**Background**

Small voice and music studios want one microphone that stays on its stand, is aimed in seconds and does not pick up the floor. We need a side-address, large-diaphragm condenser microphone, sold as a set with its own shock mount.

**Goals**

- Cardioid pickup from one clearly marked side, 20 Hz to 20 kHz.
- A guard that keeps breath and dust off the capsule and is at least 30% open.
- Microphone no more than 70 mm across, 160 mm long and 500 g.
- Mount resonance below 20 Hz. The upright microphone can move 5 mm each way without touching the frame.
- Tilt of at least 180 degrees, holding 1.5 N m, with no more than 50 N from each finger to lock it.
- The microphone turns in the mount by hand, and comes out without tools.

**Constraints**

- Power: 48 V phantom supply, drawing no more than 5 mA.
- Cable: three-pin male XLR to IEC 61076-2-103. The plug must latch and release while the microphone is in its mount.
- Stands: 5/8-27 thread, at least 8 mm deep, and also 3/8-16.
- Use: indoors, in breath and dust, moved and re-aimed daily, in any attitude.
- Volume: 4,000 sets a year.
- Factory cost: no more than 120 euros a set. Tooling has to pay for itself at this volume.
- The maker is a small audio firm with a machine shop, sheet-metal work, a paint line and electronics assembly. Suppliers within reach do forging, extrusion, casting, moulding, wire weaving, springs, rubber, plating, heat treatment, laser cutting and vacuum coating.

## Design

## What the brief's numbers turn into

With a 500 g microphone, its carrier and a plug, about 0.65 kg hangs on the suspension. Staying below 20 Hz allows (2π × 20)² × 0.65 = 10 N/mm at most. With the outer frame, about 0.76 kg hangs some 0.11 m from the tilt axis: 0.8 N m. The 1.5 N m asked leaves room for a cable and a hand. For knocks I size the capsule's support at 20 times the capsule's weight.

## The main choices

| Question | Chosen | Weighed against it |
| --- | --- | --- |
| Body metal | Aluminium, 119 g | Brass in the same shape: 375 g, which breaks the 500 g limit |
| Suspension | Two loops of elastic cord | Four rubber bushes, 2.5 N/mm each at most: 10 mm long, they shear by half their length at 5 mm travel, need a mould and can't be renewed by hand |
| Outer frame | Brazed steel rod | Die-casting: eight slotted, leaning tips need slides in the tool. Milling: almost 9 kg of steel block for about 0.1 kg of frame |
| Grip on the microphone | Threaded spigot in a nut | A sprung clamp round the 53 mm body: relies on grip when hung upside down, and needs a hub wider than the body |
| Tilt lock | Friction | Teeth: hold more, but only in steps |

The cost aim decides the frame: rods, turned beads and one furnace run need a jig, not a large die.

## Two plates, back to back

The capsule is two like halves, so one set of pieces serves both sides. Each has a brass plate, 34 mm across and 6 mm thick, and a 6 µm polyester film, 26 mm free, standing 40 µm off it. Each plate has 48 through holes of 0.8 mm and 48 blind ones of 1.2 mm that damp the film. The plates sit a quarter turn apart, so their through holes miss each other. Sound from behind must cross the 40 µm slit between them, and that delay is meant to give the cardioid.

At about 56 V the film would be pulled in below an estimated 17 N/m, so it is stretched to 50 N/m.

The capsule stands on a rubber bush. After 0.5 mm at a radius of 13 mm, or 2.2 degrees, its foot lands on the bush's lip.

The amplifier isn't in the model yet; it is to end in two emitter followers. A transformer could use up the 75 g in hand.

## Breath against openness

The coarse mesh has 2.0 mm openings at 2.6 mm pitch: 59% open. Alone it meets the 30%, but breath and dust pass. The gauze behind it, 0.5 mm openings at 0.65 mm pitch, is 59% open too, so together they give 35%. The basket is plated in black nickel, not painted: 5 µm on the wires leaves (1.99 / 2.6)² × (0.49 / 0.65)² = 33%. The strap covers about 8% of the guard, which leaves about 31% of the whole. The same coarse wire at 1.6 mm pitch would give 23% with the gauze and miss the 30% even before paint. The wider mesh dents more easily; that and the openness have to be tried on a pressed and plated sample.

## A plug that must unlatch below the nut

The spigot is also the connector's shell. Its 21.2 mm nose runs through the nut's 21.5 mm passage and comes out 0.4 mm below, which leaves the plug's button free. This makes the microphone 144 mm long.

## Hanging the carrier in the middle

A hub holds the nut. Four arms bend down from it and bring the cords' hooks to 2.5 mm below the ring's plane, so upper and lower cords pull nearly alike. Eight upper runs at 6 N and a slope of 0.74 lift with 36 N against a weight of 6 N, so the cords stay taut. Sixteen runs of about 0.29 N/mm make 4.6 N/mm; with 0.6 kg that is 14 Hz.

The ring is 5 mm rod. With the microphone upright, each side takes 3.3 N beside the lug, at 39 mm in bending and 55 mm in torsion: about 17 MPa.

## Holding the tilt with two fingers

A knob on an M5 bolt draws a keyed nut through one cheek of the fork and squeezes two friction washers on the lug. A disc spring gives 800 N after a little over a quarter turn and keeps most of it as the knob's plastic creeps. If only the area under the key bears, at a mean radius of 5.2 mm, the joint holds 2 × 0.25 × 800 × 5.2 = 2.1 N m. With the washers' full faces it is 3.2 N m. Tightening takes about 0.2 × 5 × 800 = 0.8 N m, or 32 N from each of two fingers that push on the lobes 12.5 mm from the axis.

## Pieces, materials and processes

| Pieces | Material | Process | What it asks of the shape |
| --- | --- | --- | --- |
| Ring, posts, arms | S355 rod | Bend, braze | Bend radius over one diameter, 0.1 mm braze play |
| Balls, tips, beads, ferrule, hub | Mild steel | Turn, drill, slit | Sockets that place the rods |
| Lug | Mild steel | Laser-cut | Holes wider than the plate is thick |
| Socket | Zinc | Die-cast, slit, mill the key's window, face, drill, tap | Draft, one parting plane |
| Pivot nut | Free-cutting steel | Turn, mill the key | Rounded key corners |
| Body, nut | Aluminium 6061 | Turn | Thread reliefs or run-out |
| Spigot, collar, backplates, clamp rings | Brass C360 | Turn; lap the plates | Stock to lap |
| Strap, badge | Brass C260 | Cut and bend strip | One thickness |
| Centre bushes | PPS-GF40 | Turn, press in, lap | Lead at the tip |
| Saddle, knob; deck | PA6-GF30; PBT-GF30 | Injection-mould | Draft, even walls |
| Isolator | Silicone | Transfer-mould | Small undercuts |
| Spacers; friction washers; retainer | PET; phenolic; aluminium | Laser-cut | Flat |
| Diaphragms | PET, gold spot | Stretch, glue, trim, coat | Oversize blank |
| Board | FR4 | Etch, place, reflow | Clear screw lands |

Bought: pressed mesh and gauze half baskets, crimped cords, the XLR insert, the 3/8-16 adapter, screws, the knob's bolt, plain washers, solder tags, disc spring, wave washer, shim and circlip.

## Building it head down

1. Solder the basket and plate it. Braze the frame once, in a jig; seats in the ring place the posts, and the posts place the balls. Braze the hub with its arms and beads.
2. Press and lap the bushes, fit spacers and films, and join the two halves.
3. Mount the capsule on its deck and turn this head down into a nest. Lay the board on the deck's legs, then wire and test it.
4. Lower the body, with the spigot in it, over the board. Drive the three deck screws from below, so the board never hangs on its leads.
5. Solder and fit the connector insert, then the basket and badge.
6. Fit the nut in its hub, hook this carrier into the frame with the cords, build the swivel, and screw the microphone in.

## Against the brief

| Target | Verdict |
| --- | --- |
| Cardioid, 20 Hz to 20 kHz | To be tested; the badge marks the live side |
| Guard 30% open, against breath and dust | Not shown: 33% open calculated over the cloth, after plating, but about 31% with the strap and before solder; to be measured on the sample, and the gauze opened up if it falls short; breath and dust to be tested |
| 70 × 160 mm, 500 g | Met: 60 × 144 mm, 425 g calculated without the board's components |
| Below 20 Hz | To be tested; estimate 14 Hz |
| 5 mm free, upright | Met: 7.2 mm from bead to lug, the tightest place |
| Tilt 180 degrees | Met: 180 degrees on a straight stand; the joint itself swings 237 between stops |
| 1.5 N m, 50 N | 2.1 N m and 32 N calculated; friction to be tested |
| Turned by hand, out without tools | Met: sprung nut with a knurl; at a friction of 0.2 it resists with 0.2 × 2 × 65 × 15 = 0.4 N m, or 7 N from each of two fingers on the body |
| 48 V, 5 mA | Circuit to be drawn, then tested; estimate 3.3 to 3.8 mA |
| Plug latches in the mount | Room is there; to be tested with plugs |
| Stand threads | Met: 5/8-27, 12 mm deep, and a 3/8-16 adapter |
| Moved and re-aimed daily | Wear of the friction washers and cords to be tested |
| 120 euros | Not costed; quotes must also show whether the die and moulds pay for themselves at 4,000 sets a year. The brazed frame, like capsule halves and bought threads and springs serve it |

The stand thread sits at the end of the socket's neck and points straight away from the pivot. With the microphone upright it turns from straight up, through sideways, to straight down, so a stand from above or below needs nothing taken apart. At the upper end of these 180 degrees a straight stand runs beside the microphone, 85 mm from its axis; the collar reaches 30 mm, which leaves 55 mm for half the stand's width. At the lower end it stays below the microphone. A thread across the neck would point at the microphone over the first 95 degrees or so of the swing and leave only about 140. Folded on to the upper stop, 28 degrees past straight up, a straight stand would still run into the microphone. The swivel needs a stop at straight up, which isn't in the model yet.

Weak spots that stay open:

- The mount is not proof against a fall. Dropped 1 m, the swivel's weight may bend the ring beside the lug by an estimated 4 to 8 degrees. The buyer has yet to say whether it must survive that; if so, the ring needs thicker rod.
- Lying horizontal, the microphone sags by about 2 mm, which leaves about 5 mm, and its aim droops by some degrees. The droop has to be worked out; stiffer cords, within the 10 N/mm, would lessen it.
- Nothing is watertight; the brief asks for indoor use only.

design.py (build123d, millimetres) builds the pieces and their assembly, and ends with product, the parts list, where each made piece names the folder of its shop programs. Part 1 of 2:

FILE: design.py
"""Large-diaphragm condenser microphone in an elastic shock mount."""

from math import acos, asin, atan2, cos, degrees, hypot, radians, sin, sqrt, tan

from build123d import *


BASKET_R, BASKET_H, CROWN_R = 27, 66, 6
CROWN_HALF, FLAT_FROM, FLAT_BLEND = 14, 4, 10  # taper from front to rear
MESH_T, MESH_PITCH, MESH_OPEN, MESH_ROWS = 0.8, 2.6, 2, 22
GAUZE_T, GAUZE_PITCH, GAUZE_OPEN, GAUZE_BIAS, GAUZE_W, GAUZE_H = 0.3, 0.65, 0.5, 45, 40, 48
STRAP_T, STRAP_W = 1, 5

# Collar and body
COLLAR_D, COLLAR_H, COLLAR_EDGE = 60, 15.5, 1
COLLAR_LAP, RIB_D, GROOVE_D, GROOVE_H, NOTCH_W = 11, 50, 54.2, 3, 6.6
SCREW_ANGLES, COLLAR_SCREW_Z, COLLAR_HEAD, COLLAR_SINK = (105, 210, 330), 5, 3.8, 4.4  # the rear screw is offset, so that board, deck and basket go on one way only
BODY_D, BODY_H, NECK_D, NECK_H, CONE_D, CONE_TOP = 53, 48, 26, 2, 32, 10.5
BAND_FROM, BAND_TO, BAND_DEEP = 12.5, 15.5, 0.5
BODY_BORE, STEP_Z, WELL_D, WELL_Z, SEAT_PLAY = 47, 37, 36, 8, 0.1
BADGE_SIDE, BADGE_T, BADGE_Z = 12, 0.5, 25.5

# Spigot: M25 x 1 for the mount, and the shell of a male XLR to IEC 61076-2-103
SPIGOT_D, SPIGOT_H, FINE_PITCH, INSERT_SCREW_Z, INSERT_SINK = 25, 13, 1, 10, 4.9
STUB_D, STUB_H, RELIEF_W, RELIEF_D, NOSE_D, NOSE_H = 22, 7.5, 2, 20.6, 21.2, 14.5  # the nose reaches through the mount's nut, so the plug's button stays free
XLR_BORE, XLR_DEEP, XLR_KEY, XLR_KEY_TO, LATCH_D, LATCH_FROM = 15.9, 14, 3, 8.8, 19.4, 2.5
XLR_PINS, PIN_D, PIN_L, INSERT_H, INSERT_TAP, CUP_H = [(-4.05, 0), (4.05, 0), (0, 3.8)], 2.4, 11.5, 13, 7.5, 4
INSERT_HOLE_Z = INSERT_SCREW_Z + NOSE_H - XLR_DEEP

# Capsule: two like halves, back to back
CAPSULE_D, ACTIVE_D, RING_SCREWS, RING_SCREW_R = 34, 26, 12, 15
PLATE_H, CLAMP_H, SPACER_T, FILM_T, BREATHER_W = 6, 1.5, 0.04, 0.006, 0.3
BUSH_D, BUSH_TIGHT, BUSH_LEAD, BUSH_FLANGE_D, BUSH_SEAT_D, BUSH_SEAT_H, BUSH_SUNK = 5, 0.03, 0.2, 6.3, 6.5, 1, 0.2
LAP_STOCK, GOLD_D, FILM_BLANK_D, DRUM_D, FILM_TENSION = 0.05, 24, 60, 45, 50  # tension in N/m; 56 V pulls the film in below 17
HOLE_RINGS, VENT_D, DAMP_D, DAMP_H = [(4.5, 6), (7, 10), (9.25, 14), (11.5, 18)], 0.8, 1.2, 2.5  # radius and count
RIM_ANGLES, RIM_TAP, RIM_DRILL = (45, 135, 225, 315), 3.2, 4

# Capsule support and board
SADDLE_T, SADDLE_SPAN, SADDLE_HOLES, WEB_W = 2.5, 110, [(225, 3), (315, -3)], 4
FOOT_T, FOOT_RISE, POST_D, POST_FLAT, PILOT_D, PILOT_H = 2, 0.8, 8, 3, 2.3, 8.5
ISOLATOR_D, ISOLATOR_H, ISOLATOR_HUB_D, ISOLATOR_HOLE, HOLE_FLAT, ISOLATOR_TIGHT = 26, 7, 11, 18, 7.5, 0.5
STOP_GAP, LOWER_LIP, RETAINER_T, RETAINER_HOLE = 0.5, 2.5, 2, 3.2
DECK_WALL, DECK_LEG, DECK_H, TOWER_D, LEG_D = 2, 7, 15.4, 32, 5
GATE_FLAT = 22.5  # from the deck's axis to the flat on its rim
BOARD_D, BOARD_T, BOARD_SCREW_R, BOARD_TAP, BOARD_DRILL = 46.6, 1.6, 20.5, 4.5, 6
LEAD_ANGLES, LEAD_R, LEAD_HOLE, PAD_R = (270, 45), 19, 1.3, 15  # the diaphragm's lead and the backplates' keep apart
XLR_PADS = [(-3.6, 14), (0, 14), (3.6, 14)]
TAG_D, TAG_W, TAG_T, TAG_BEND, TAG_L, CENTRE_WASHER_T = 4.2, 2.2, 0.3, 3, 4.9, 0.3

# Screws: tap drill and clearance hole of each thread
TAP_DRILL, CLEAR = {1.6: 1.25, 2: 1.6, 5: 4.2}, {1.6: 1.8, 2: 2.4, 2.5: 2.7, 5: 5.5}
EDGE, THREAD_LEAD = 0.4, 0.7  # chamfers

# Outer frame
RING_R, RING_ROD, ROD_D, BRAZE_GAP = 55.5, 5, 4, 0.1
BALL_D, BALL_BORE, POST_ANGLES = 8.5, 5.2, (45, 135, 225, 315)
BALL_IN, FERRULE_IN = 0.05, 0.09  # a straight bore sits this far inside the ring's curve
POST_FOOT, POST_BOW_R, POST_BOW, POST_END = 9, 60, 13, 12.5
RING_ARC, POST_SEAT = 359.9, 1.5  # a braze gap between the ring's ends; from its middle to the seat of a post
TIP = (3.5, 6, 2.5, 3.5)  # an egg: radius, radius of its flank, radius of its nose, length behind its waist
SOCKET_DEEP, SLOT_W, SLOT_Z = 2.5, 2, 4.5

# Cradle
HUB_D, HUB_H, ARM_DROP, ARM_R, ARM_BEND, ARM_ANGLES = 45, 9, 3.5, 39, 5, (0, 90, 180, 270)
HUB_BORE, RECESS_D, RECESS_H, ARM_IN = 25, 36, 2.5, 6
BEAD, EYE_D, EYE_AT, EYE_OUT, MOUTH_W = (3.75, 7, 3, 4), 4.2, 5.3, 0.4, 1.6
CORD_D, CORD_BEND, CORD_SEAT, CRIMP_D, CRIMP_L = 2, 1.5, 4, 3.2, 9
NUT_D, NUT_H, NUT_STEP_D, NUT_STEP, KNURLS, KNURL_MODULE, NUT_EDGE, NUT_LEAD = 35, 9, 30, 1, 85, 0.4, 0.7, 1.2
NUT_SEAT, NUT_RELIEF_D, PASSAGE_D, SLEEVE_D, SLEEVE_H = 2, 25.4, 21.5, 24.9, 12.1
WAVE_H, SHIM_T, CLIP_T, CLIP_GROOVE_D, CLIP_GROOVE_W = 1.2, 0.5, 1.2, 23.9, 1.3  # DIN 988 and DIN 471

# Swivel
PIVOT_X, DISC_R, LUG_T, LUG_EYE_R, FERRULE_D, FERRULE_L, FERRULE_BORE = 85, 12, 3, 5.5, 7, 9, 5.3
FORK_W, NECK_W, FORK_FLOOR, FRICTION_D, FRICTION_T, DRAFT = 11, 11, 14, 23, 0.5, 1
STAND_Y, BOSS_Y, BOSS_R, FACE_STOCK = 35, 9.3, 12.5, 0.5  # the thread's mouth; the tip of the cone under its boss
STAND_D, STAND_PITCH, STAND_TAP, STAND_DRILL, STAND_DEEP = 15.875, 25.4 / 27, 12, 15, 14  # 5/8-27 stand thread
ADAPTER_BORE = 9.525  # 3/8-16 stand thread
CAST_R = 0.6
CAP_D, CAP_H, CAP_RIM, CAP_FLAT, CAP_CROWN_R, CAP_PLAY, BOLT_D = 18, 2.9, 0.6, 6, 16, 0.5, 5
CAP_Z, TAKE_UP, FORK_PLAY, KEY_W, KEY_R, KEY_PLAY = 5.1, 0.6, 0.5, 13, 3, 0.1
LOBES, LOBE_AT, LOBE_R, LOBE_H, LOBE_HOLE, KNOB_TURN = 4, 12.5, 3.2, 7, 2.5, 72
LOBE_ROOT, LOBE_FLANK, LOBE_ROUND, VALLEY_R, CORE_AT, CORE_D, KNOB_WALL = 13.4, 74, 2.85, 4, 7.8, 3.5, 2
KNOB_HUB_D, KNOB_HUB_H, WASHER_T, BOLT_L, BOLT_PITCH = 11, 10, 1, 25, 0.8
SPRING_D, SPRING_BORE, SPRING_T, SPRING_H, SPOT_D, SPOT_Z = 14, 7.2, 0.8, 0.875, 14.5, 5.1  # DIN 2093 A 14

# Heights above the floor
RING_Z, EYE_Z, HUB_Z, CAPSULE_Z = 42, 39.5, 63, 167
NUT_Z = HUB_Z + HUB_H
SPIGOT_Z = NUT_Z + NUT_SEAT
BODY_Z = SPIGOT_Z + SPIGOT_H
BOARD_Z = BODY_Z + STEP_Z
DECK_Z = BOARD_Z + BOARD_T
ISOLATOR_Z = DECK_Z + DECK_H - DECK_WALL / 2
FOOT_DROP = CAPSULE_Z - ISOLATOR_Z - ISOLATOR_H / 2  # from the capsule's axis to the saddle's sole
COLLAR_Z = BODY_Z + BODY_H - COLLAR_LAP
BASKET_Z = COLLAR_Z + COLLAR_H - GROOVE_H
ARM_FALL = NUT_Z - ARM_DROP - (EYE_Z + EYE_AT - SOCKET_DEEP)
CLIP_Z = RECESS_H - HUB_H - WAVE_H - SHIM_T - CLIP_T  # below the nut's shoulder
STACK_Z = LUG_T / 2 + FRICTION_T  # from the middle of the lug to the outside of a friction washer
FORK_GAP, KEY_H = 2 * STACK_Z + FORK_PLAY, CAP_Z - STACK_Z

# The socket is folded up until the floor of its fork meets the lug's edge
LUG_SLOPE = degrees(asin((DISC_R - LUG_EYE_R) / (PIVOT_X - RING_R)))
FOLD = LUG_SLOPE + degrees(acos(DISC_R / hypot(FORK_FLOOR, NECK_W / 2)) - atan2(NECK_W / 2, FORK_FLOOR))

TAG_TAIL = Pos(TAG_BEND, 0, TAG_T / 2) * Rot(0, -45, 0)
TAG_EYE = TAG_TAIL * Pos(TAG_L, 0, 0)
UP = (Align.CENTER, Align.CENTER, Align.MIN)
DOWN = (Align.CENTER, Align.CENTER, Align.MAX)


def outline(*points):
    """A half section, from (radius, height) points, to revolve about Z."""
    return Face(Wire.make_polygon([(r, 0, z) for r, z in points]))


def radial(angle, r, z):
    """A place at radius r, whose Z points outward and whose X points up."""
    return Rot(0, 0, angle) * Pos(r, 0, z) * Rot(0, 90, 0) * Rot(0, 0, 180)


def polar(r, angle):
    return r * cos(radians(angle)), r * sin(radians(angle))


def drilled(d, depth):
    """A blind hole below the origin, with the drill's point."""
    return Solid.revolve(outline((0, 0), (d / 2, 0), (d / 2, -depth), (0, -depth - 0.3 * d)), 360, Axis.Z)


def flatted(d, flat):
    """A circle with a flat toward -Y."""
    with BuildSketch() as shape:
        Circle(d / 2)
        with Locations((0, -flat)):
            Rectangle(d, d, align=(Align.CENTER, Align.MAX), mode=Mode.SUBTRACT)
    return shape.sketch


def egg_points(r, flank, nose, waist):
    """Where an egg's flank starts, where it runs into the nose, and the egg's length."""
    rise = sqrt((flank - nose) ** 2 - (flank - r) ** 2)
    out = flank / (flank - nose)
    return (r - flank + sqrt(flank**2 - waist**2), 0), ((flank - r) * (out - 1), waist + rise * out), waist + rise + nose


def egg(r, flank, nose, waist):
    """A tip or bead, with the socket for its rod."""
    base, blend, length = egg_points(r, flank, nose, waist)
    with BuildPart() as blank:
        with BuildSketch(Plane.XZ):
            with BuildLine():
                ThreePointArc(base, (r, waist), blend)
                RadiusArc(blend, (0, length), -nose)
                Polyline((0, length), (0, 0), base)
            make_face()
        revolve(axis=Axis.Z)
        Cylinder((ROD_D + BRAZE_GAP) / 2, SOCKET_DEEP, align=UP, mode=Mode.SUBTRACT)
    return blank.part


def rod(path, d):
    return sweep(Plane(path @ 0, z_dir=path % 0) * Circle(d / 2), path)


# ---- Housing


def basket_form(inset=0):
    """The space that the mesh encloses: round at the foot, with a leaning flat at front and rear."""
    r, top = BASKET_R - inset, BASKET_H - inset
    foot = r + FLAT_FROM * (BASKET_R - CROWN_HALF) / (BASKET_H - FLAT_FROM)
    with BuildPart() as form:
        with BuildSketch(Plane.YZ):
            Polygon((-foot, 0), (foot, 0), (CROWN_HALF - inset, top), (inset - CROWN_HALF, top), align=None)
        extrude(amount=r + 1, both=True)
        Cylinder(r, 4 * top, mode=Mode.INTERSECT)
        fillet(form.edges().filter_by(GeomType.ELLIPSE), FLAT_BLEND - inset)
        fillet(form.edges().group_by(Axis.Z)[-1], CROWN_R - inset)
    return form.part


def quarter_of(form, low=0, high=BASKET_H):
    return form & Solid.make_box(BASKET_R + 1, BASKET_R + 1, high - low, Plane((0, -BASKET_R - 1, low)))


def mesh_openings(rows):
    """A plane at each opening of half a shell: in rows up the wall and over the edge, then in a grid on the crown."""
    middle, edge_r, places = quarter_of(basket_form(MESH_T / 2)), CROWN_R - MESH_T / 2, []
    rises = [k * MESH_PITCH / edge_r for k in range(1, int(radians(90) * edge_r / MESH_PITCH) + 1)]
    for z, rise in [(z, 0) for z in rows] + [(rows[-1] + edge_r * sin(a), a) for a in rises]:
        level = section(middle, Plane.XY.offset(z)).face()
        weft = Wire([e for e in level.edges() if min(e.center().X, -e.center().Y) > 0.01])
        for k in range(int(weft.length / MESH_PITCH) - 1):
            run = (k + 0.5) * MESH_PITCH / weft.length
            run = run if (weft @ 0).X < 1 else 1 - run
            way = weft % run
            places.append(Plane(weft @ run, way, (abs(way.Y) * cos(rise), -abs(way.X) * cos(rise), sin(rise))))
    wires = [(k + 0.5) * MESH_PITCH for k in range(int((BASKET_R - CROWN_R) / MESH_PITCH))]
    grid = [Vector(x, -y, z) for x in wires for y in wires[1:]]
    return places + [Plane(at) for at in grid if level.is_inside(at + Vector(1, -1) * 0.75 * MESH_PITCH)]


def make_mesh_shell():
    """Wire cloth, as its weaver presses it."""
    rows = [BASKET_H - CROWN_R - k * MESH_PITCH for k in reversed(range(MESH_ROWS))]
    wall, openings, skin = basket_form() - basket_form(MESH_T), mesh_openings(rows), []
    wefts = [z + MESH_PITCH / 2 for z in rows]
    for low, high in zip([0, *wefts], [*wefts, BASKET_H + 1]):
        with BuildPart() as row:
            add(quarter_of(wall, low, high))
            with Locations(*[p for p in openings if low < p.origin.Z < high]):
                Box(MESH_OPEN, MESH_OPEN, 2 * MESH_T, mode=Mode.SUBTRACT)
        shared = [Plane.YZ, *(Plane.XY.offset(z) for z in (low, high) if z)]
        skin += [f for f in row.faces() if not any(all(p.contains(Vector(v), 0.001) for v in f.vertices()) for p in shared)]
    return Solid(Shell(skin + [f.mirror(Plane.YZ) for f in skin]))


def make_gauze_shell():
    """Fine cloth against breath and dust, laid on the bias and pressed with the coarse one."""
    with BuildPart() as gauze:
        add(basket_form(MESH_T) - basket_form(MESH_T + GAUZE_T))
        split(bisect_by=Plane.XZ)
        with BuildSketch(Plane.XZ * Pos(0, BASKET_H / 2)):
            with GridLocations(0, GAUZE_PITCH / cos(radians(GAUZE_BIAS)), 1, 2 * int(BASKET_H / 2 / GAUZE_PITCH) + 1):
                Rectangle(2 * BASKET_H, GAUZE_OPEN, rotation=GAUZE_BIAS)
            RectangleRounded(GAUZE_W, GAUZE_H, FLAT_BLEND, mode=Mode.INTERSECT)
        extrude(amount=BASKET_R, mode=Mode.SUBTRACT)
    return gauze.part


def make_strap():
    side, top = BASKET_R + STRAP_T / 2, BASKET_H + STRAP_T / 2
    with BuildPart() as strap:
        with BuildLine(Plane.XZ):
            FilletPolyline((-side, 0), (-side, top), (side, top), (side, 0), radius=CROWN_R + STRAP_T / 2)
        with BuildSketch(Plane((-side, 0, 0))):
            Rectangle(STRAP_T, STRAP_W)
        sweep()
    return strap.part


def make_collar():
    with BuildPart() as collar:
        Cylinder(COLLAR_D / 2, COLLAR_H, align=UP)
        fillet(collar.edges().filter_by(GeomType.CIRCLE), COLLAR_EDGE)
        Cylinder(RIB_D / 2, COLLAR_H, align=UP, mode=Mode.SUBTRACT)
        Cylinder(BODY_D / 2, COLLAR_LAP, align=UP, mode=Mode.SUBTRACT)
        Cone(BODY_D / 2 + EDGE, BODY_D / 2, EDGE, align=UP, mode=Mode.SUBTRACT)
        with BuildSketch(Plane.XY.offset(COLLAR_H)):
            Circle(GROOVE_D / 2)
            RectangleRounded(GROOVE_D + 2 * STRAP_T, NOTCH_W, (NOTCH_W - STRAP_W) / 2)  # for the strap's feet
        extrude(amount=-GROOVE_H, mode=Mode.SUBTRACT)
        with Locations(*[radial(a, COLLAR_D / 2 + EDGE, COLLAR_SCREW_Z) for a in SCREW_ANGLES]):
            CounterSinkHole(CLEAR[2] / 2, COLLAR_SINK / 2 + EDGE, 5, 90)
    return collar.part


def make_body():
    r, seat_r, seat_z = BODY_D / 2, (BODY_D - SEAT_PLAY) / 2, BODY_H - COLLAR_LAP
    with BuildPart() as body:
        revolve(outline((STUB_D / 2, 0), (NECK_D / 2, 0), (NECK_D / 2, NECK_H), (CONE_D / 2, NECK_H), (r, CONE_TOP),
                        (r, BAND_FROM), (r - BAND_DEEP, BAND_FROM), (r - BAND_DEEP, BAND_TO), (r, BAND_TO),
                        (r, seat_z), (seat_r, seat_z + EDGE), (seat_r, BODY_H), (BODY_BORE / 2, BODY_H), (BODY_BORE / 2, STEP_Z),
                        (WELL_D / 2, STEP_Z), (WELL_D / 2, WELL_Z), (STUB_D / 2, WELL_Z)), Axis.Z)
        chamfer(body.edges().group_by(Axis.Z)[-1], EDGE)
        with Locations(*[radial(a, r, seat_z + COLLAR_SCREW_Z) for a in SCREW_ANGLES]):
            Hole(2 / 2, 4)  # M2
        with Locations(*[(*polar(BOARD_SCREW_R, a), STEP_Z) for a in SCREW_ANGLES]):
            Cylinder(2 / 2, BOARD_TAP, align=DOWN, mode=Mode.SUBTRACT)  # M2
            add(drilled(TAP_DRILL[2], BOARD_DRILL), mode=Mode.SUBTRACT)
    return body.part


def make_badge():
    """A plain plate that marks the live side."""
    with BuildPart() as badge:
        with BuildSketch(Plane.XZ):
            RectangleRounded(BADGE_SIDE, BADGE_SIDE, BADGE_T, rotation=45)
        extrude(amount=BODY_D)
        Cylinder(BODY_D / 2 + BADGE_T, 2 * BADGE_SIDE, mode=Mode.INTERSECT)
        Cylinder(BODY_D / 2, 2 * BADGE_SIDE, mode=Mode.SUBTRACT)
    return badge.part


def make_spigot():
    bore, stub_z, top = XLR_BORE / 2, SPIGOT_H + RELIEF_W, SPIGOT_H + STUB_H
    with BuildPart() as spigot:
        revolve(outline((bore, -NOSE_H), (NOSE_D / 2, -NOSE_H), (NOSE_D / 2, 0), (SPIGOT_D / 2 - THREAD_LEAD, 0), (SPIGOT_D / 2, THREAD_LEAD),
                        (SPIGOT_D / 2, SPIGOT_H), (RELIEF_D / 2, SPIGOT_H), (RELIEF_D / 2, stub_z), (STUB_D / 2, stub_z),
                        (STUB_D / 2, top - THREAD_LEAD), (STUB_D / 2 - THREAD_LEAD, top), (bore, top)), Axis.Z)
        chamfer(spigot.edges().group_by(Axis.Z)[0], EDGE)
        with Locations((0, 0, LATCH_FROM - NOSE_H)):
            Cylinder(LATCH_D / 2, RELIEF_W, align=UP, mode=Mode.SUBTRACT)  # the plug's latch catches here
        Box(XLR_KEY_TO, XLR_KEY, 2 * top, align=(Align.MIN, Align.CENTER, Align.CENTER), mode=Mode.SUBTRACT)
        with Locations(radial(0, SPIGOT_D / 2, INSERT_SCREW_Z)):
            CounterSinkHole(CLEAR[2.5] / 2, INSERT_SINK / 2, 6, 90)
    return spigot.part


def make_xlr_insert():
    with BuildPart() as insert:
        with BuildSketch():
            Circle(XLR_BORE / 2 - 0.05)
            Rectangle(XLR_KEY - 0.2, XLR_KEY_TO - 0.02, align=(Align.CENTER, Align.MAX))
        extrude(amount=INSERT_H)
        with Locations(*XLR_PINS):
            Cylinder(PIN_D / 2, PIN_L, align=DOWN)
            Cylinder(PIN_D / 2, INSERT_H + CUP_H, align=UP)  # solder cups
        fillet(insert.edges().group_by(Axis.Z)[0], 1)
        with Locations(radial(270, XLR_KEY_TO, INSERT_HOLE_Z)):
            Hole(2.5 / 2, INSERT_TAP)  # M2.5
    return insert.part


# ---- Capsule


def screw_circle():
    return PolarLocations(RING_SCREW_R, RING_SCREWS)


def make_backplate():
    """Through holes alternate with blind ones, so that those of two plates miss each other at a quarter turn."""
    with BuildPart() as plate:
        Cylinder(CAPSULE_D / 2, PLATE_H, align=UP)
        Hole(BUSH_D / 2)
        Cylinder(BUSH_SEAT_D / 2, BUSH_SEAT_H, align=UP, mode=Mode.SUBTRACT)
        with screw_circle():
            Hole(1.6 / 2)  # M1.6
        with PolarLocations(RING_SCREW_R, 2):
            Hole(CLEAR[1.6] / 2)
        with Locations((0, 0, PLATE_H)):
            for r, count in HOLE_RINGS:
                with PolarLocations(r, count):
                    Hole(VENT_D / 2)
                with PolarLocations(r, count, 180 / count):
                    add(drilled(DAMP_D, DAMP_H), mode=Mode.SUBTRACT)
        with Locations(*[radial(a, CAPSULE_D / 2, PLATE_H / 2) for a in RIM_ANGLES]):
            Hole(2 / 2, RIM_TAP)  # M2
            add(drilled(TAP_DRILL[2], RIM_DRILL), mode=Mode.SUBTRACT)
    return plate.part


def screwed_ring(bore, thickness):
    with BuildPart() as ring:
        with BuildSketch():
            Circle(CAPSULE_D / 2)
            Circle(bore / 2, mode=Mode.SUBTRACT)
            with screw_circle():
                Circle(CLEAR[1.6] / 2, mode=Mode.SUBTRACT)
        extrude(amount=thickness)
    return ring.part

def make_spacer():
    """Its slit lets the air in the capsule follow the weather, up to about 2 Hz."""
    with BuildPart() as spacer:
        add(screwed_ring(ACTIVE_D, SPACER_T))
        with PolarLocations(RING_SCREW_R, 1, 180 / RING_SCREWS):
            Box(CAPSULE_D - ACTIVE_D, BREATHER_W, 1, mode=Mode.SUBTRACT)
    return spacer.part


def make_centre_spacer():
    """Of the same film as the spacer at the rim, so that the gap is even."""
    return make_washer(CLEAR[1.6], BUSH_D, SPACER_T)

def make_diaphragm():
    """Stretched as an oversize blank, glued to its clamp ring while taut, then trimmed."""
    return screwed_ring(CLEAR[1.6], FILM_T)


def make_clamp_ring():
    return screwed_ring(ACTIVE_D, CLAMP_H)


def make_centre_bush():
    """Pressed in from behind; its tip is lapped flush with the plate. It grows with heat nearly as brass does."""
    with BuildPart() as bush:
        with Locations((0, 0, BUSH_SUNK)):
            Cylinder((BUSH_D + BUSH_TIGHT) / 2, PLATE_H - BUSH_SUNK, align=UP)  # press fit
            Cylinder(BUSH_FLANGE_D / 2, BUSH_SEAT_H - BUSH_SUNK, align=UP)
        chamfer(bush.edges().sort_by(Axis.Z)[-1], BUSH_LEAD)
        Hole(1.6 / 2)  # M1.6
    return bush.part


def saddle_blank():
    """The arc carries the capsule, the foot stands on the isolator's hub, and the post's flat looks the way the capsule does."""
    under, sole = CAPSULE_D / 2 + SADDLE_T / 2, Plane((0, -FOOT_DROP, 0), (1, 0, 0), (0, 1, 0))
    with BuildPart() as saddle:
        with BuildSketch() as arc:
            SlotArc(CenterArc((0, 0), under, 270 - SADDLE_SPAN / 2, SADDLE_SPAN), SADDLE_T)
            with Locations((0, -under)):
                Rectangle(WEB_W, FOOT_DROP - under - FOOT_T / 2, align=(Align.CENTER, Align.MAX))
            fillet([v for v in arc.vertices() if abs(v.X) < WEB_W and -under > v.Y > FOOT_T - FOOT_DROP], 0.5)
        extrude(amount=PLATE_H, taper=DRAFT / 2)
        mirror(about=Plane.XY)
        add(sole * revolve(outline((0, 0), (ISOLATOR_D / 2, 0), (ISOLATOR_D / 2, FOOT_T), (0, FOOT_T + FOOT_RISE)), Axis.Z, mode=Mode.PRIVATE))
        with BuildSketch(sole):
            add(flatted(POST_D, POST_FLAT))
        extrude(amount=-ISOLATOR_H, taper=DRAFT / 2)
        with Locations(sole.offset(-ISOLATOR_H)):
            Cone(PILOT_D / 2 + 0.08, PILOT_D / 2, PILOT_H, align=UP, mode=Mode.SUBTRACT)
    return saddle.part


def make_saddle():
    with BuildPart() as saddle:
        add(saddle_blank())
        with Locations(*[radial(a, CAPSULE_D / 2 + SADDLE_T / 2, z) for a, z in SADDLE_HOLES]):
            Hole(CLEAR[2] / 2, SADDLE_T)
    return saddle.part


def isolator_bore():
    """It grips the post."""
    with BuildPart() as bore:
        extrude(flatted(POST_D - ISOLATOR_TIGHT, POST_FLAT - ISOLATOR_TIGHT / 2), 5 * ISOLATOR_H, both=True)
    return bore.part


def make_isolator():
    """The capsule floats on its hub. In a knock the saddle's foot and the retainer land on its lips, which the deck backs."""
    lip_t = (ISOLATOR_H - DECK_WALL) / 2 - STOP_GAP
    with BuildPart() as isolator:
        with BuildSketch(Plane.XY.offset(DECK_WALL / 2)):
            Circle(ISOLATOR_D / 2)
        with BuildSketch(Plane.XY.offset(-DECK_WALL / 2 - lip_t)):
            add(flatted(ISOLATOR_HOLE + 2 * LOWER_LIP, HOLE_FLAT + LOWER_LIP))  # folds through the deck's hole
        extrude(amount=lip_t)
        levels = isolator.edges().group_by(Axis.Z)
        fillet(levels[0] + levels[-1], 0.5)
        extrude(flatted(ISOLATOR_HOLE + ISOLATOR_TIGHT, HOLE_FLAT + ISOLATOR_TIGHT / 2), DECK_WALL / 2, both=True)  # tight in the deck
        Cylinder(ISOLATOR_HUB_D / 2, ISOLATOR_H)
        add(isolator_bore(), mode=Mode.SUBTRACT)
    return isolator.part


def make_retainer():
    """Wider than the deck's hole, so the capsule can't come out."""
    return make_washer(RETAINER_HOLE, ISOLATOR_D, RETAINER_T)


def deck_room():
    """The hollow of the deck's tower."""
    r, high = TOWER_D / 2 - DECK_WALL, DECK_H - DECK_WALL - DECK_LEG
    with BuildPart() as room:
        with Locations((0, 0, DECK_LEG)):
            Cone(r + high * tan(radians(2 * DRAFT)), r, high, align=UP)
            fillet(room.edges().sort_by(Axis.Z)[-1], DECK_WALL / 4)
        with BuildSketch(Plane.XY.offset(DECK_LEG)):
            add(flatted(ISOLATOR_HOLE, HOLE_FLAT))
        extrude(amount=DECK_H - DECK_LEG)
    return room.part


def deck_holes():
    with BuildPart() as holes:
        with Locations(*[polar(BOARD_SCREW_R, a) for a in SCREW_ANGLES]):
            Cone(CLEAR[2] / 2 + 0.1, CLEAR[2] / 2, DECK_LEG + DECK_WALL, align=UP)
        with Locations(*[polar(LEAD_R, a) for a in LEAD_ANGLES]):
            Cylinder(LEAD_HOLE / 2, DECK_LEG + DECK_WALL, align=UP)
    return holes.part


def make_deck():
    """Its plate closes the body at the rim. It is gated on a flat, which keeps the gate's stub off the body's bore."""
    high = DECK_H - DECK_LEG
    with BuildPart() as deck:
        with BuildSketch(Plane.XY.offset(DECK_LEG)):
            add(flatted(BOARD_D, GATE_FLAT), rotation=90)
        extrude(amount=DECK_WALL)
        with Locations((0, 0, DECK_LEG)):
            Cone(TOWER_D / 2 + high * tan(radians(2 * DRAFT)), TOWER_D / 2, high, align=UP)
        fillet(deck.edges().filter_by(GeomType.CIRCLE).sort_by(SortBy.RADIUS)[:2], 1)
        add(deck_room(), mode=Mode.SUBTRACT)
        with Locations(*[polar(BOARD_SCREW_R, a) for a in SCREW_ANGLES]):
            Cone(LEG_D / 2 - 0.1, LEG_D / 2, DECK_LEG, align=UP)
        add(deck_holes(), mode=Mode.SUBTRACT)
    return deck.part


def make_board():
    with BuildPart() as board:
        Cylinder(BOARD_D / 2, BOARD_T, align=UP)
        with Locations(*[polar(BOARD_SCREW_R, a) for a in SCREW_ANGLES]):
            Hole(2.2 / 2)
    return board.part


# ---- Shock mount


def make_ring():
    """Its two ends are brazed together inside the ferrule."""
    with BuildPart() as ring:
        with BuildSketch(Plane.XZ):
            with Locations((RING_R, 0)):
                Circle(RING_ROD / 2)
        revolve(axis=Axis.Z, revolution_arc=RING_ARC)
        with Locations(*[Rot(turn, 0, 0) * Pos(*polar(RING_R, a), POST_SEAT) for turn in (0, 180) for a in POST_ANGLES]):
            Cylinder((ROD_D + BRAZE_GAP) / 2, RING_ROD, align=UP, mode=Mode.SUBTRACT)  # the posts stand here, and so pin the balls
    return ring.part


def make_ball():
    with BuildPart() as ball:
        Sphere(BALL_D / 2)
        Hole(BALL_BORE / 2)
        with Locations(Rot(90, 0, 0)):
            Hole((ROD_D + BRAZE_GAP) / 2)
    return ball.part


def post_path():
    with BuildLine(Plane.XZ) as path:
        foot = Line((0, 0), (0, POST_FOOT))
        bow = CenterArc((POST_BOW_R, POST_FOOT), POST_BOW_R, 180, -POST_BOW)
        PolarLine(bow @ 1, POST_END, 90 - POST_BOW)
    return path.wire()


def make_post():
    return rod(post_path(), ROD_D)


def make_tip():
    with BuildPart() as tip:
        add(egg(*TIP))
        with Locations((0, 0, SLOT_Z)):
            Box(SLOT_W, 10, 10, align=UP, mode=Mode.SUBTRACT)
    return tip.part


def make_hub():
    with BuildPart() as hub:
        Cylinder(HUB_D / 2, HUB_H, align=UP)
        chamfer(hub.edges().filter_by(GeomType.CIRCLE), EDGE)
        Hole(HUB_BORE / 2)
        Cylinder(RECESS_D / 2, RECESS_H, align=UP, mode=Mode.SUBTRACT)
        with Locations(*[radial(a, HUB_D / 2, HUB_H - ARM_DROP) for a in ARM_ANGLES]):
            add(drilled(ROD_D + BRAZE_GAP, ARM_IN), mode=Mode.SUBTRACT)
    return hub.part


def make_arm():
    with BuildLine(Plane.XZ) as path:
        FilletPolyline((HUB_D / 2 - ARM_IN, 0), (ARM_R, 0), (ARM_R, -ARM_FALL), radius=ARM_BEND)
    return rod(path.wire(), ROD_D)


def make_bead():
    """Both cords are squeezed through its mouth; one then pulls up in the eye, the other down."""
    with BuildPart() as bead:
        add(egg(*BEAD))
        with BuildSketch(Plane.XZ):
            with Locations((EYE_OUT, EYE_AT)):
                Circle(EYE_D / 2)
                Rectangle(5, MOUTH_W, align=(Align.MIN, Align.CENTER))
        extrude(amount=5, both=True, mode=Mode.SUBTRACT)
    return bead.part


def post_places(way):
    """The four posts that point up (1) or down (-1)."""
    return [Rot(0, 0, a) * Pos(RING_R, 0, RING_Z) * Rot(90 - 90 * way, 0, 0) * Pos(0, 0, POST_SEAT + BRAZE_GAP / 2) for a in POST_ANGLES]


def tip_places(way):
    return [p * Pos(post_path() @ 1) * Rot(0, POST_BOW, 0) * Pos(0, 0, -SOCKET_DEEP) for p in post_places(way)]


def make_cord(way):
    """An elastic loop, as it lies stretched between the beads and the upper (1) or lower (-1) tips."""
    points = []
    for angle, tip in zip(ARM_ANGLES, tip_places(way)):
        points += [(Rot(0, 0, angle) * Pos(ARM_R + EYE_OUT, y, EYE_Z + way * (EYE_D - CORD_D) / 2)).position for y in (-CORD_SEAT, CORD_SEAT)]
        points += [(tip * Pos(0, way * y, SLOT_Z + CORD_D / 2)).position for y in (-CORD_SEAT, CORD_SEAT)]
    run = (points[-1] - points[0]).normalized()
    loop = rod(Wire(FilletPolyline(*points, radius=CORD_BEND, close=True).edges()), CORD_D)
    return loop + Plane(points[0] + run * 3, z_dir=run) * Cylinder(CRIMP_D / 2, CRIMP_L, align=UP)


def make_nut():
    """Its grip is a cut straight knurl."""
    tip, root, pitch = NUT_D / 2, NUT_D / 2 - 2.25 * KNURL_MODULE, 360 / KNURLS
    tooth = [(root, -0.38), (tip, -0.12), (tip, 0.12), (root, 0.38)]
    with BuildPart() as nut:
        with BuildSketch(Plane.XY.offset(NUT_STEP)):
            Polygon(*[polar(r, (k + share) * pitch) for k in range(KNURLS) for r, share in tooth], align=None)
        extrude(amount=NUT_H - NUT_STEP)
        revolve(outline((0, 0), (tip + NUT_H - NUT_EDGE, 0), (tip - NUT_EDGE, NUT_H), (0, NUT_H)), Axis.Z, mode=Mode.INTERSECT)
        Cylinder(NUT_STEP_D / 2, NUT_STEP, align=UP)
        Cylinder(SLEEVE_D / 2, SLEEVE_H, align=DOWN)
        with Locations((0, 0, CLIP_Z)):
            Cylinder(SLEEVE_D, CLIP_GROOVE_W, align=UP, mode=Mode.SUBTRACT)
            Cylinder(CLIP_GROOVE_D / 2, CLIP_GROOVE_W, align=UP)
        Hole(PASSAGE_D / 2)
        with Locations((0, 0, NUT_SEAT)):
            Cylinder(SPIGOT_D / 2, NUT_H, align=UP, mode=Mode.SUBTRACT)  # M25 x 1
            Cylinder(NUT_RELIEF_D / 2, RELIEF_W, align=UP, mode=Mode.SUBTRACT)
        with Locations((0, 0, NUT_H)):
            Cone(SPIGOT_D / 2, SPIGOT_D / 2 + NUT_LEAD, NUT_LEAD, align=DOWN, mode=Mode.SUBTRACT)
    return nut.part


def make_ferrule():
    with BuildPart() as ferrule:
        Cylinder(FERRULE_D / 2, FERRULE_L)
        chamfer(ferrule.edges().filter_by(GeomType.CIRCLE), EDGE)
        Hole(FERRULE_BORE / 2)
    return ferrule.part


def lug_corners():
    """Where the lug's upper edge leaves the disc, and where it meets the eye."""
    eye = polar(LUG_EYE_R, 90 + LUG_SLOPE)
    return polar(DISC_R, 90 + LUG_SLOPE), (eye[0] + RING_R - PIVOT_X, eye[1])


def make_lug():
    (x0, y0), (x1, y1) = lug_corners()
    with BuildPart() as lug:
        with BuildSketch():
            Polygon((x0, y0), (x1, y1), (x1, -y1), (x0, -y0), align=None)
            Circle(DISC_R)
            Circle(CLEAR[5] / 2, mode=Mode.SUBTRACT)
            with Locations((RING_R - PIVOT_X, 0)):
                Circle(LUG_EYE_R)
                Circle((FERRULE_D + BRAZE_GAP) / 2, mode=Mode.SUBTRACT)
        extrude(amount=LUG_T / 2, both=True)
    return lug.part


def make_friction_washer():
    with BuildPart() as washer:
        Cylinder(FRICTION_D / 2, FRICTION_T)
        Hole(CLEAR[5] / 2)
    return washer.part


def socket_blank():
    """The outside of the socket as cast, parted at x = 0, with stock to face at the stand's end."""
    lean = tan(radians(DRAFT))
    with BuildPart() as blank:
        with BuildSketch():
            Circle(DISC_R)
            Rectangle(NECK_W, STAND_Y - STAND_DEEP, align=(Align.CENTER, Align.MIN))
        extrude(amount=FORK_W / 2, both=True)
        with BuildSketch(Plane.XZ):
            Polygon(*[(x, way * (FORK_W / 2 - abs(x) * lean)) for way in (1, -1) for x in (way * 20, 0, -way * 20)], align=None)
        extrude(amount=STAND_Y, both=True, mode=Mode.INTERSECT)
        end = STAND_Y + FACE_STOCK
        with BuildSketch() as boss:
            Polygon((0, BOSS_Y), (BOSS_R, BOSS_Y + BOSS_R), (BOSS_R, end), (0, end + BOSS_R * lean), align=None)
            fillet(boss.vertices().sort_by(Axis.Y)[1], CAST_R)
        revolve(axis=Axis.Y)
    return blank.part


def make_socket():
    with BuildPart() as socket:
        add(socket_blank())
        with Locations((0, STAND_Y, 0)):
            Box(3 * DISC_R, DISC_R, 3 * DISC_R, align=(Align.CENTER, Align.MIN, Align.CENTER), mode=Mode.SUBTRACT)  # faced
        chamfer(socket.edges().group_by(Axis.Y)[-1], EDGE)
        with Locations((0, FORK_FLOOR, FORK_PLAY / 2)):
            Box(3 * DISC_R, 3 * DISC_R, FORK_GAP, align=(Align.CENTER, Align.MAX, Align.CENTER), mode=Mode.SUBTRACT)
        Hole(CLEAR[5] / 2)
        with BuildSketch():
            RectangleRounded(KEY_W, KEY_W, KEY_R)  # keys the pivot nut
        extrude(amount=FORK_W, mode=Mode.SUBTRACT)
        with Locations((0, 0, CAP_Z - TAKE_UP)):
            Cylinder((CAP_D + CAP_PLAY) / 2, CAP_H, align=UP, mode=Mode.SUBTRACT)
        with Locations((0, 0, -SPOT_Z)):
            Cylinder(SPOT_D / 2, 1, align=DOWN, mode=Mode.SUBTRACT)  # seats and centres the disc spring
        with Locations(Pos(0, STAND_Y) * Rot(-90, 0, 0)):
            Hole(STAND_D / 2, STAND_TAP)
            Hole(STAND_DRILL / 2, STAND_DEEP)
    return socket.part


def make_pivot_nut():
    """It slides in the front cheek and squeezes the lug against the rear one, so neither cheek bends."""
    with BuildPart() as nut:
        with BuildSketch(Plane.XZ):
            with BuildLine():
                Polyline((CAP_FLAT / 2, CAP_H), (0, CAP_H), (0, 0), (CAP_D / 2, 0), (CAP_D / 2, CAP_RIM))
                RadiusArc((CAP_FLAT / 2, CAP_H), (CAP_D / 2, CAP_RIM), CAP_CROWN_R)
            make_face()
        revolve(axis=Axis.Z)
        with BuildSketch():
            RectangleRounded(KEY_W - KEY_PLAY, KEY_W - KEY_PLAY, KEY_R)
        extrude(amount=-KEY_H)
        with Locations((0, 0, CAP_H)):
            CounterSinkHole(BOLT_D / 2, BOLT_D / 2 + EDGE, None, 90)  # M5
    return nut.part


def knob_pockets():
    with BuildPart() as pockets:
        with BuildSketch(Plane.XY.offset(KNOB_HUB_H)):
            with PolarLocations(LOBE_AT, LOBES):
                Circle(LOBE_HOLE / 2)
            with PolarLocations(CORE_AT, LOBES):
                Circle(CORE_D / 2)
        extrude(amount=LOBE_H - KNOB_WALL, taper=DRAFT)
        fillet(pockets.edges().group_by(Axis.Z)[-1], 0.6)
    return pockets.part


def make_knob():
    """Moulded round the head of the bolt."""
    with BuildPart() as knob:
        with BuildSketch(Plane.XY.offset(KNOB_HUB_H)) as star:
            with PolarLocations(0, LOBES):
                with Locations(Rot(0, 0, -90)):
                    Trapezoid(LOBE_ROOT, LOBE_AT + LOBE_R, LOBE_FLANK, align=(Align.CENTER, Align.MIN))
            fillet([v for v in star.vertices() if hypot(v.X, v.Y) > LOBE_AT], LOBE_ROUND)
            fillet([v for v in star.vertices() if hypot(v.X, v.Y) < LOBE_AT - LOBE_R], VALLEY_R)
        extrude(amount=LOBE_H, taper=DRAFT)
        fillet(knob.edges().group_by(Axis.Z)[-1], 1)
        Cone(KNOB_HUB_D / 2 - 0.2, KNOB_HUB_D / 2, KNOB_HUB_H, align=UP)
        fillet(knob.edges(Select.LAST).filter_by(GeomType.CIRCLE).sort_by(Axis.Z)[-1], 0.5)
        add(knob_pockets(), mode=Mode.SUBTRACT)
        add(Pos(0, 0, KNOB_HUB_H) * make_bolt(), mode=Mode.SUBTRACT)
    return knob.part


# ---- Bought parts


def cross_recess(top, size):
    with BuildPart() as recess:
        with BuildSketch(Plane.XY.offset(top)):
            Rectangle(size, size / 4)
            Rectangle(size / 4, size)
        extrude(amount=-size / 3)
    return recess.part


def make_pan_screw(d, length):
    """ISO 7045"""
    with BuildPart() as screw:
        Cylinder(d, 0.8 * d, align=UP)
        fillet(screw.edges().sort_by(Axis.Z)[-1], 0.45 * d)
        Cylinder(d / 2, length, align=DOWN)
        add(cross_recess(0.8 * d, d), mode=Mode.SUBTRACT)
    return screw.part


def make_sunk_screw(d, head, length):
    """ISO 7046; the origin is the middle of the head's top."""
    with BuildPart() as screw:
        revolve(outline((0, 0), (head / 2, 0), (d / 2, (d - head) / 2), (d / 2, -length), (0, -length)), Axis.Z)
        add(cross_recess(0, d), mode=Mode.SUBTRACT)
    return screw.part


def make_tapping_screw():
    """ISO 7049, 2.9 x 9.5"""
    with BuildPart() as screw:
        revolve(outline((0, 2.4), (1.8, 2.4), (2.75, 1.4), (2.75, 0), (1.45, 0), (1.45, -7.2), (0.3, -9.5), (0, -9.5)), Axis.Z)
        add(cross_recess(2.4, 2.9), mode=Mode.SUBTRACT)
    return screw.part


def make_bolt():
    """ISO 4017 M5"""
    with BuildPart() as bolt:
        with BuildSketch():
            RegularPolygon(4, 6, major_radius=False)
        extrude(amount=3.5)
        Cylinder(BOLT_D / 2, BOLT_L, align=DOWN)
        chamfer(bolt.edges().sort_by(Axis.Z)[0], 0.5)
    return bolt.part


def make_washer(bore, d, thickness):
    with BuildPart() as washer:
        Cylinder(d / 2, thickness, align=UP)
        Hole(bore / 2)
    return washer.part


def make_disc_spring():
    with BuildPart() as spring:
        revolve(outline((SPRING_D / 2, 0), (SPRING_D / 2, SPRING_T), (SPRING_BORE / 2, SPRING_H), (SPRING_BORE / 2, SPRING_H - SPRING_T)), Axis.Z)
    return spring.part


def make_wave_washer():
    thickness, wave = 0.4, (WAVE_H - 0.4) / 2
    rim = lambda r: Edge.make_spline([(*polar(r, a), wave + wave * cos(radians(3 * a))) for a in range(0, 360, 10)], periodic=True)
    with BuildPart() as washer:
        extrude(Face.make_surface_from_curves(rim(25.3 / 2), rim(35 / 2)), amount=thickness, dir=(0, 0, 1))
    return washer.part


def make_circlip():
    """DIN 471, 25 x 1.2"""
    inner = CLIP_GROOVE_D / 2
    with BuildPart() as clip:
        with BuildSketch():
            with Locations((0, 0.6)):
                Circle(inner + 2.4)
            Rectangle(12.2, 2 * inner, align=(Align.CENTER, Align.MAX))
            Circle(inner + 4.4, mode=Mode.INTERSECT)
            Circle(inner, mode=Mode.SUBTRACT)
            Rectangle(4.2, 2 * inner, align=(Align.CENTER, Align.MAX), mode=Mode.SUBTRACT)
            with Locations((-4.1, -13.75), (4.1, -13.75)):
                Circle(1, mode=Mode.SUBTRACT)
        extrude(amount=CLIP_T)
    return clip.part


def make_tag():
    """Solder tag M2, its tail bent up."""
    with BuildPart() as tag:
        Cylinder(TAG_D / 2, TAG_T, align=UP)
        Box(TAG_BEND, TAG_W, TAG_T, align=(Align.MIN, Align.CENTER, Align.MIN))
        with Locations(TAG_TAIL):
            Cylinder(TAG_T / 2, TAG_W, rotation=(90, 0, 0))
            Box(TAG_L, TAG_W, TAG_T, align=(Align.MIN, Align.CENTER, Align.CENTER))
        with Locations(TAG_EYE):
            Cylinder(TAG_W / 2, TAG_T)
            Hole(0.5, TAG_T)
        Hole(1.1)
    return tag.part


def make_adapter():
    """5/8-27 outside, 3/8-16 inside, with a slot for a coin."""
    with BuildPart() as adapter:
        Cylinder(STAND_D / 2, STAND_TAP - 1, align=DOWN)
        Hole(ADAPTER_BORE / 2)
        Box(STAND_D, 2, 3, mode=Mode.SUBTRACT)
    return adapter.part

if __name__ == "__main__":
    shell, plate, spacer, film, clamp_ring, bush = make_mesh_shell(), make_backplate(), make_spacer(), make_diaphragm(), make_clamp_ring(), make_centre_bush()

    ball, post, tip, arm, bead, friction_washer, tag = make_ball(), make_post(), make_tip(), make_arm(), make_bead(), make_friction_washer(), make_tag()
    ring_screw, long_screw, saddle_screw, deck_screw = make_pan_screw(1.6, 4), make_pan_screw(1.6, 10), make_pan_screw(2, 5), make_pan_screw(2, 14)
    collar_screw, centre_washer = make_sunk_screw(2, COLLAR_HEAD, 6), make_washer(1.7, 4, CENTRE_WASHER_T)
    gauze, centre_spacer = make_gauze_shell(), make_centre_spacer()

    capsule = Pos(0, 0, CAPSULE_Z) * Rot(90, 0, 0)
    halves = [capsule * turn * Pos(0, 0, SPACER_T / 2) for turn in (Rot(0, 0, 0), Rot(0, 180, 0) * Rot(0, 0, 90))]
    on_film = PLATE_H + SPACER_T + FILM_T
    ring_holes = [(k, half * Pos(0, 0, on_film + CLAMP_H) * hole) for half in halves for k, hole in enumerate(screw_circle().locations)]
    tags = [halves[0] * Pos(0, 0, on_film + CENTRE_WASHER_T) * Rot(0, 0, 270), halves[0] * radial(RIM_ANGLES[0], CAPSULE_D / 2, PLATE_H / 2) * Rot(0, 0, 90)]
    swivel = Pos(PIVOT_X, 0, RING_Z) * Rot(90, 0, 0)
    socket = swivel * Rot(0, 0, FOLD)
    knob = swivel * Rot(0, 0, KNOB_TURN) * Rot(180, 0, 0) * Pos(0, 0, SPOT_Z + SPRING_H + WASHER_T)
    insert_z = SPIGOT_Z - NOSE_H + XLR_DEEP
    retainer = Pos(0, 0, ISOLATOR_Z - ISOLATOR_H / 2) * Rot(180, 0, 0)

    assembly = Compound(children=[
        Pos(0, 0, RING_Z) * make_ring(),  # Ring-1
        *[Rot(0, 0, a) * Pos(RING_R - BALL_IN, 0, RING_Z) * Rot(90, 0, 0) * ball for a in POST_ANGLES],  # Ball
        *[place * post for place in post_places(1) + post_places(-1)],  # Post
        *[place * tip for place in tip_places(1) + tip_places(-1)],  # Tip
        Pos(RING_R - FERRULE_IN, 0, RING_Z) * Rot(90, 0, 0) * make_ferrule(),  # Ferrule-1
        Pos(-FERRULE_IN, 0, 0) * swivel * make_lug(),  # Lug-1
        *[swivel * Pos(0, 0, way * (LUG_T + FRICTION_T) / 2) * friction_washer for way in (1, -1)],  # Friction washer
        socket * make_socket(),  # Socket-1
        socket * Pos(0, 0, CAP_Z) * make_pivot_nut(),  # Pivot nut-1
        socket * Pos(0, STAND_Y) * Rot(-90, 0, 0) * make_adapter(),  # Thread adapter-1
        knob * Pos(0, 0, -WASHER_T - SPRING_H) * make_disc_spring(),  # Disc spring-1
        knob * Pos(0, 0, -WASHER_T) * make_washer(5.3, 10, WASHER_T),  # Washer-1
        knob * make_knob(),  # Knob-1
        knob * Pos(0, 0, KNOB_HUB_H) * make_bolt(),  # Bolt-1
        make_cord(1),  # Upper cord-1
        make_cord(-1),  # Lower cord-1
        Pos(0, 0, HUB_Z) * make_hub(),  # Hub-1
        *[Rot(0, 0, a) * Pos(0, 0, NUT_Z - ARM_DROP) * arm for a in ARM_ANGLES],  # Arm
        *[Rot(0, 0, a) * Pos(ARM_R, 0, EYE_Z + EYE_AT) * Rot(180, 0, 0) * bead for a in ARM_ANGLES],  # Bead
        Pos(0, 0, NUT_Z) * make_nut(),  # Nut-1
        Pos(0, 0, NUT_Z + CLIP_Z + CLIP_T + SHIM_T) * make_wave_washer(),  # Wave washer-1
        Pos(0, 0, NUT_Z + CLIP_Z + CLIP_T) * make_washer(25.1, 35, SHIM_T),  # Shim-1
        Pos(0, 0, NUT_Z + CLIP_Z) * make_circlip(),  # Circlip-1
        Pos(0, 0, SPIGOT_Z) * Rot(0, 0, 270) * make_spigot(),  # Spigot-1
        Pos(0, 0, insert_z) * make_xlr_insert(),  # XLR insert-1
        radial(270, SPIGOT_D / 2 - 0.1, SPIGOT_Z + INSERT_SCREW_Z) * make_sunk_screw(2.5, 4.7, 10),  # Insert screw-1
        Pos(0, 0, BODY_Z) * make_body(),  # Body-1
        Pos(0, 0, BODY_Z + BADGE_Z) * make_badge(),  # Badge-1
        Pos(0, 0, BOARD_Z) * make_board(),  # Board-1
        Pos(0, 0, DECK_Z) * make_deck(),  # Deck-1
        *[Pos(*polar(BOARD_SCREW_R, a), DECK_Z + DECK_LEG + DECK_WALL) * deck_screw for a in SCREW_ANGLES],  # Deck screw
        Pos(0, 0, ISOLATOR_Z) * make_isolator(),  # Isolator-1
        retainer * make_retainer(),  # Retainer-1
        retainer * Pos(0, 0, RETAINER_T) * make_tapping_screw(),  # Retainer screw-1
        capsule * make_saddle(),  # Saddle-1
        *[capsule * radial(a, CAPSULE_D / 2 + SADDLE_T, z) * saddle_screw for a, z in SADDLE_HOLES],  # Saddle screw
        *[half * plate for half in halves],  # Backplate
        *[half * bush for half in halves],  # Centre bush
        *[place * spacer for place in [half * Pos(0, 0, PLATE_H) for half in halves] + [capsule * Pos(0, 0, -SPACER_T / 2)]],  # Spacer
        *[half * Pos(0, 0, PLATE_H) * centre_spacer for half in halves],  # Centre spacer
        *[half * Pos(0, 0, PLATE_H + SPACER_T) * film for half in halves],  # Diaphragm
        *[half * Pos(0, 0, on_film) * clamp_ring for half in halves],  # Clamp ring
        *[place * ring_screw for k, place in ring_holes if k % 6],  # Ring screw
        *[place * long_screw for k, place in ring_holes if not k % 6],  # Long screw
        *[half * Pos(0, 0, on_film) * centre_washer for half in halves],  # Centre washer
        *[place * tag for place in tags],  # Tag
        *[place * ring_screw for place in (tags[0] * Pos(0, 0, TAG_T), halves[1] * Pos(0, 0, on_film + CENTRE_WASHER_T))],  # Centre screw
        tags[1] * Pos(0, 0, TAG_T) * make_pan_screw(2, 3),  # Tag screw-1
        Pos(0, 0, COLLAR_Z) * make_collar(),  # Collar-1
        *[radial(a, (COLLAR_D - COLLAR_SINK + COLLAR_HEAD) / 2, COLLAR_Z + COLLAR_SCREW_Z) * collar_screw for a in SCREW_ANGLES],  # Collar screw
        *[Pos(0, 0, BASKET_Z) * Rot(0, 0, a) * shell for a in (0, 180)],  # Mesh shell
        *[Pos(0, 0, BASKET_Z) * Rot(0, 0, a) * gauze for a in (0, 180)],  # Gauze shell
        Pos(0, 0, BASKET_Z) * make_strap(),  # Strap-1
    ])

    def copies(name, count):
        return [f"{name}-{k + 1}" for k in range(count)]

    def made(name, material, finish, **more):
        return {name: {"folder": name.lower().replace(" ", "_"), "material": material, "finish": finish, **more}}

    def thread(male, d, pitch, start, end):
        return {"male": male, "d": d, "pitch": pitch, "from": start, "to": end}

    def lead(finish, *through):
        return {"d": 0.8, "finish": finish, "through": [["microphone", list(at), list(way)] for at, way in through]}

    BLACK, PLATED, STEEL, ROD, BRASS = "#1b1b1c paint", "black nickel", "mild steel S235", "structural steel S355", "brass C360"
    down, up, deck_top = (0, 0, -1), (0, 0, 1), DECK_Z + DECK_LEG + DECK_WALL
    pivot, unscrewed = [PIVOT_X, 0, RING_Z], 360 * (KEY_H + CAP_H) / BOLT_PITCH
    capsule_copies = [*copies("Backplate", 2), *copies("Centre bush", 2), *copies("Spacer", 3), *copies("Diaphragm", 2), *copies("Clamp ring", 2),
                      *copies("Ring screw", 20), *copies("Long screw", 4), *copies("Tag", 2), *copies("Centre washer", 2), *copies("Centre screw", 2), "Tag screw-1",
                      *copies("Centre spacer", 2), "Saddle-1", *copies("Saddle screw", 2), "Retainer-1", "Retainer screw-1"]

    def half_steps(k):
        way = [0, 2 * k - 3, 0]
        return [{"put": [f"Backplate-{k}"]}, {"put": [f"Centre bush-{k}"], "from": [0, -way[1], 0], "travel": 12},  # then both faces are lapped
                {"put": [f"Spacer-{k}", f"Centre spacer-{k}"], "from": way, "travel": 12},
                {"group": f"skin {k}", "steps": [{"put": [f"Diaphragm-{k}"]}, {"put": [f"Clamp ring-{k}"], "from": way, "travel": 12}]},  # on the stretching drum
                *[{"put": [name], "from": way, "travel": 12} for name in (f"@skin {k}", f"Centre washer-{k}")],
                {"put": copies("Ring screw", 20)[10 * k - 10:10 * k], "from": way, "travel": 10}]

    def outward(angle, travel, *names):
        return {"put": list(names), "from": [*polar(1, angle), 0], "travel": travel}

    def along_axis(place, travel, name):
        return {"put": [name], "from": list(place.z_axis.direction), "travel": travel}

    product = {
        "name": "Studio condenser microphone in a shock mount",
        "yearly": 4000,
        "pieces": {
            **made("Ring", ROD, BLACK), **made("Ball", STEEL, BLACK), **made("Post", ROD, BLACK), **made("Tip", STEEL, BLACK),
            **made("Ferrule", STEEL, BLACK), **made("Lug", STEEL, BLACK), **made("Hub", STEEL, BLACK), **made("Arm", ROD, BLACK), **made("Bead", STEEL, BLACK),
            **made("Friction washer", "phenolic laminate", "#2a2622 plastic"),
            **made("Socket", "zinc", BLACK, threads=[thread(False, STAND_D, STAND_PITCH, [0, STAND_Y, 0], [0, STAND_Y - STAND_TAP, 0])]),
            **made("Pivot nut", "free-cutting steel 11SMnPb30", BLACK),
            **made("Knob", "PA6-GF30", "black plastic"),
            **made("Nut", "aluminium 6061-T6", BLACK, threads=[thread(False, SPIGOT_D, FINE_PITCH, [0, 0, NUT_H], [0, 0, NUT_SEAT + RELIEF_W])]),
            **made("Spigot", BRASS, "nickel", threads=[thread(True, SPIGOT_D, FINE_PITCH, [0, 0, 0], [0, 0, SPIGOT_H]),
                                                       thread(True, STUB_D, FINE_PITCH, [0, 0, SPIGOT_H + RELIEF_W], [0, 0, SPIGOT_H + STUB_H])]),
            **made("Body", "aluminium 6061-T6", BLACK, threads=[thread(False, STUB_D, FINE_PITCH, [0, 0, 0], [0, 0, WELL_Z])]),
            **made("Collar", BRASS, PLATED), **made("Strap", "brass C260", PLATED), **made("Badge", "brass C260", "#8c2231 paint"),
            **made("Board", "FR4", "green plastic"), **made("Deck", "PBT-GF30", "black plastic"), **made("Saddle", "PA6-GF30", "black plastic"),
            **made("Isolator", "silicone", "black rubber"), **made("Retainer", "aluminium 5052-H32", "aluminium"),
            **made("Backplate", BRASS, "brass"), **made("Clamp ring", BRASS, "brass"), **made("Centre bush", "PPS-GF40", "#8a6f47 plastic"),
            **made("Spacer", "PET", "white plastic"), **made("Centre spacer", "PET", "white plastic"), **made("Diaphragm", "PET", "gold"),
            # No stock items: the weaver presses both cloths to this shape, and they are plated with the soldered basket
            "Mesh shell": {"bought": "woven wire mesh, pitch 2.6, wire 0.6, pressed half basket", "material": "brass C260", "finish": PLATED, "grams": 12},
            "Gauze shell": {"bought": "woven wire gauze, 40 per inch, wire 0.15, pressed half basket", "material": "brass C260", "finish": PLATED, "grams": 3},
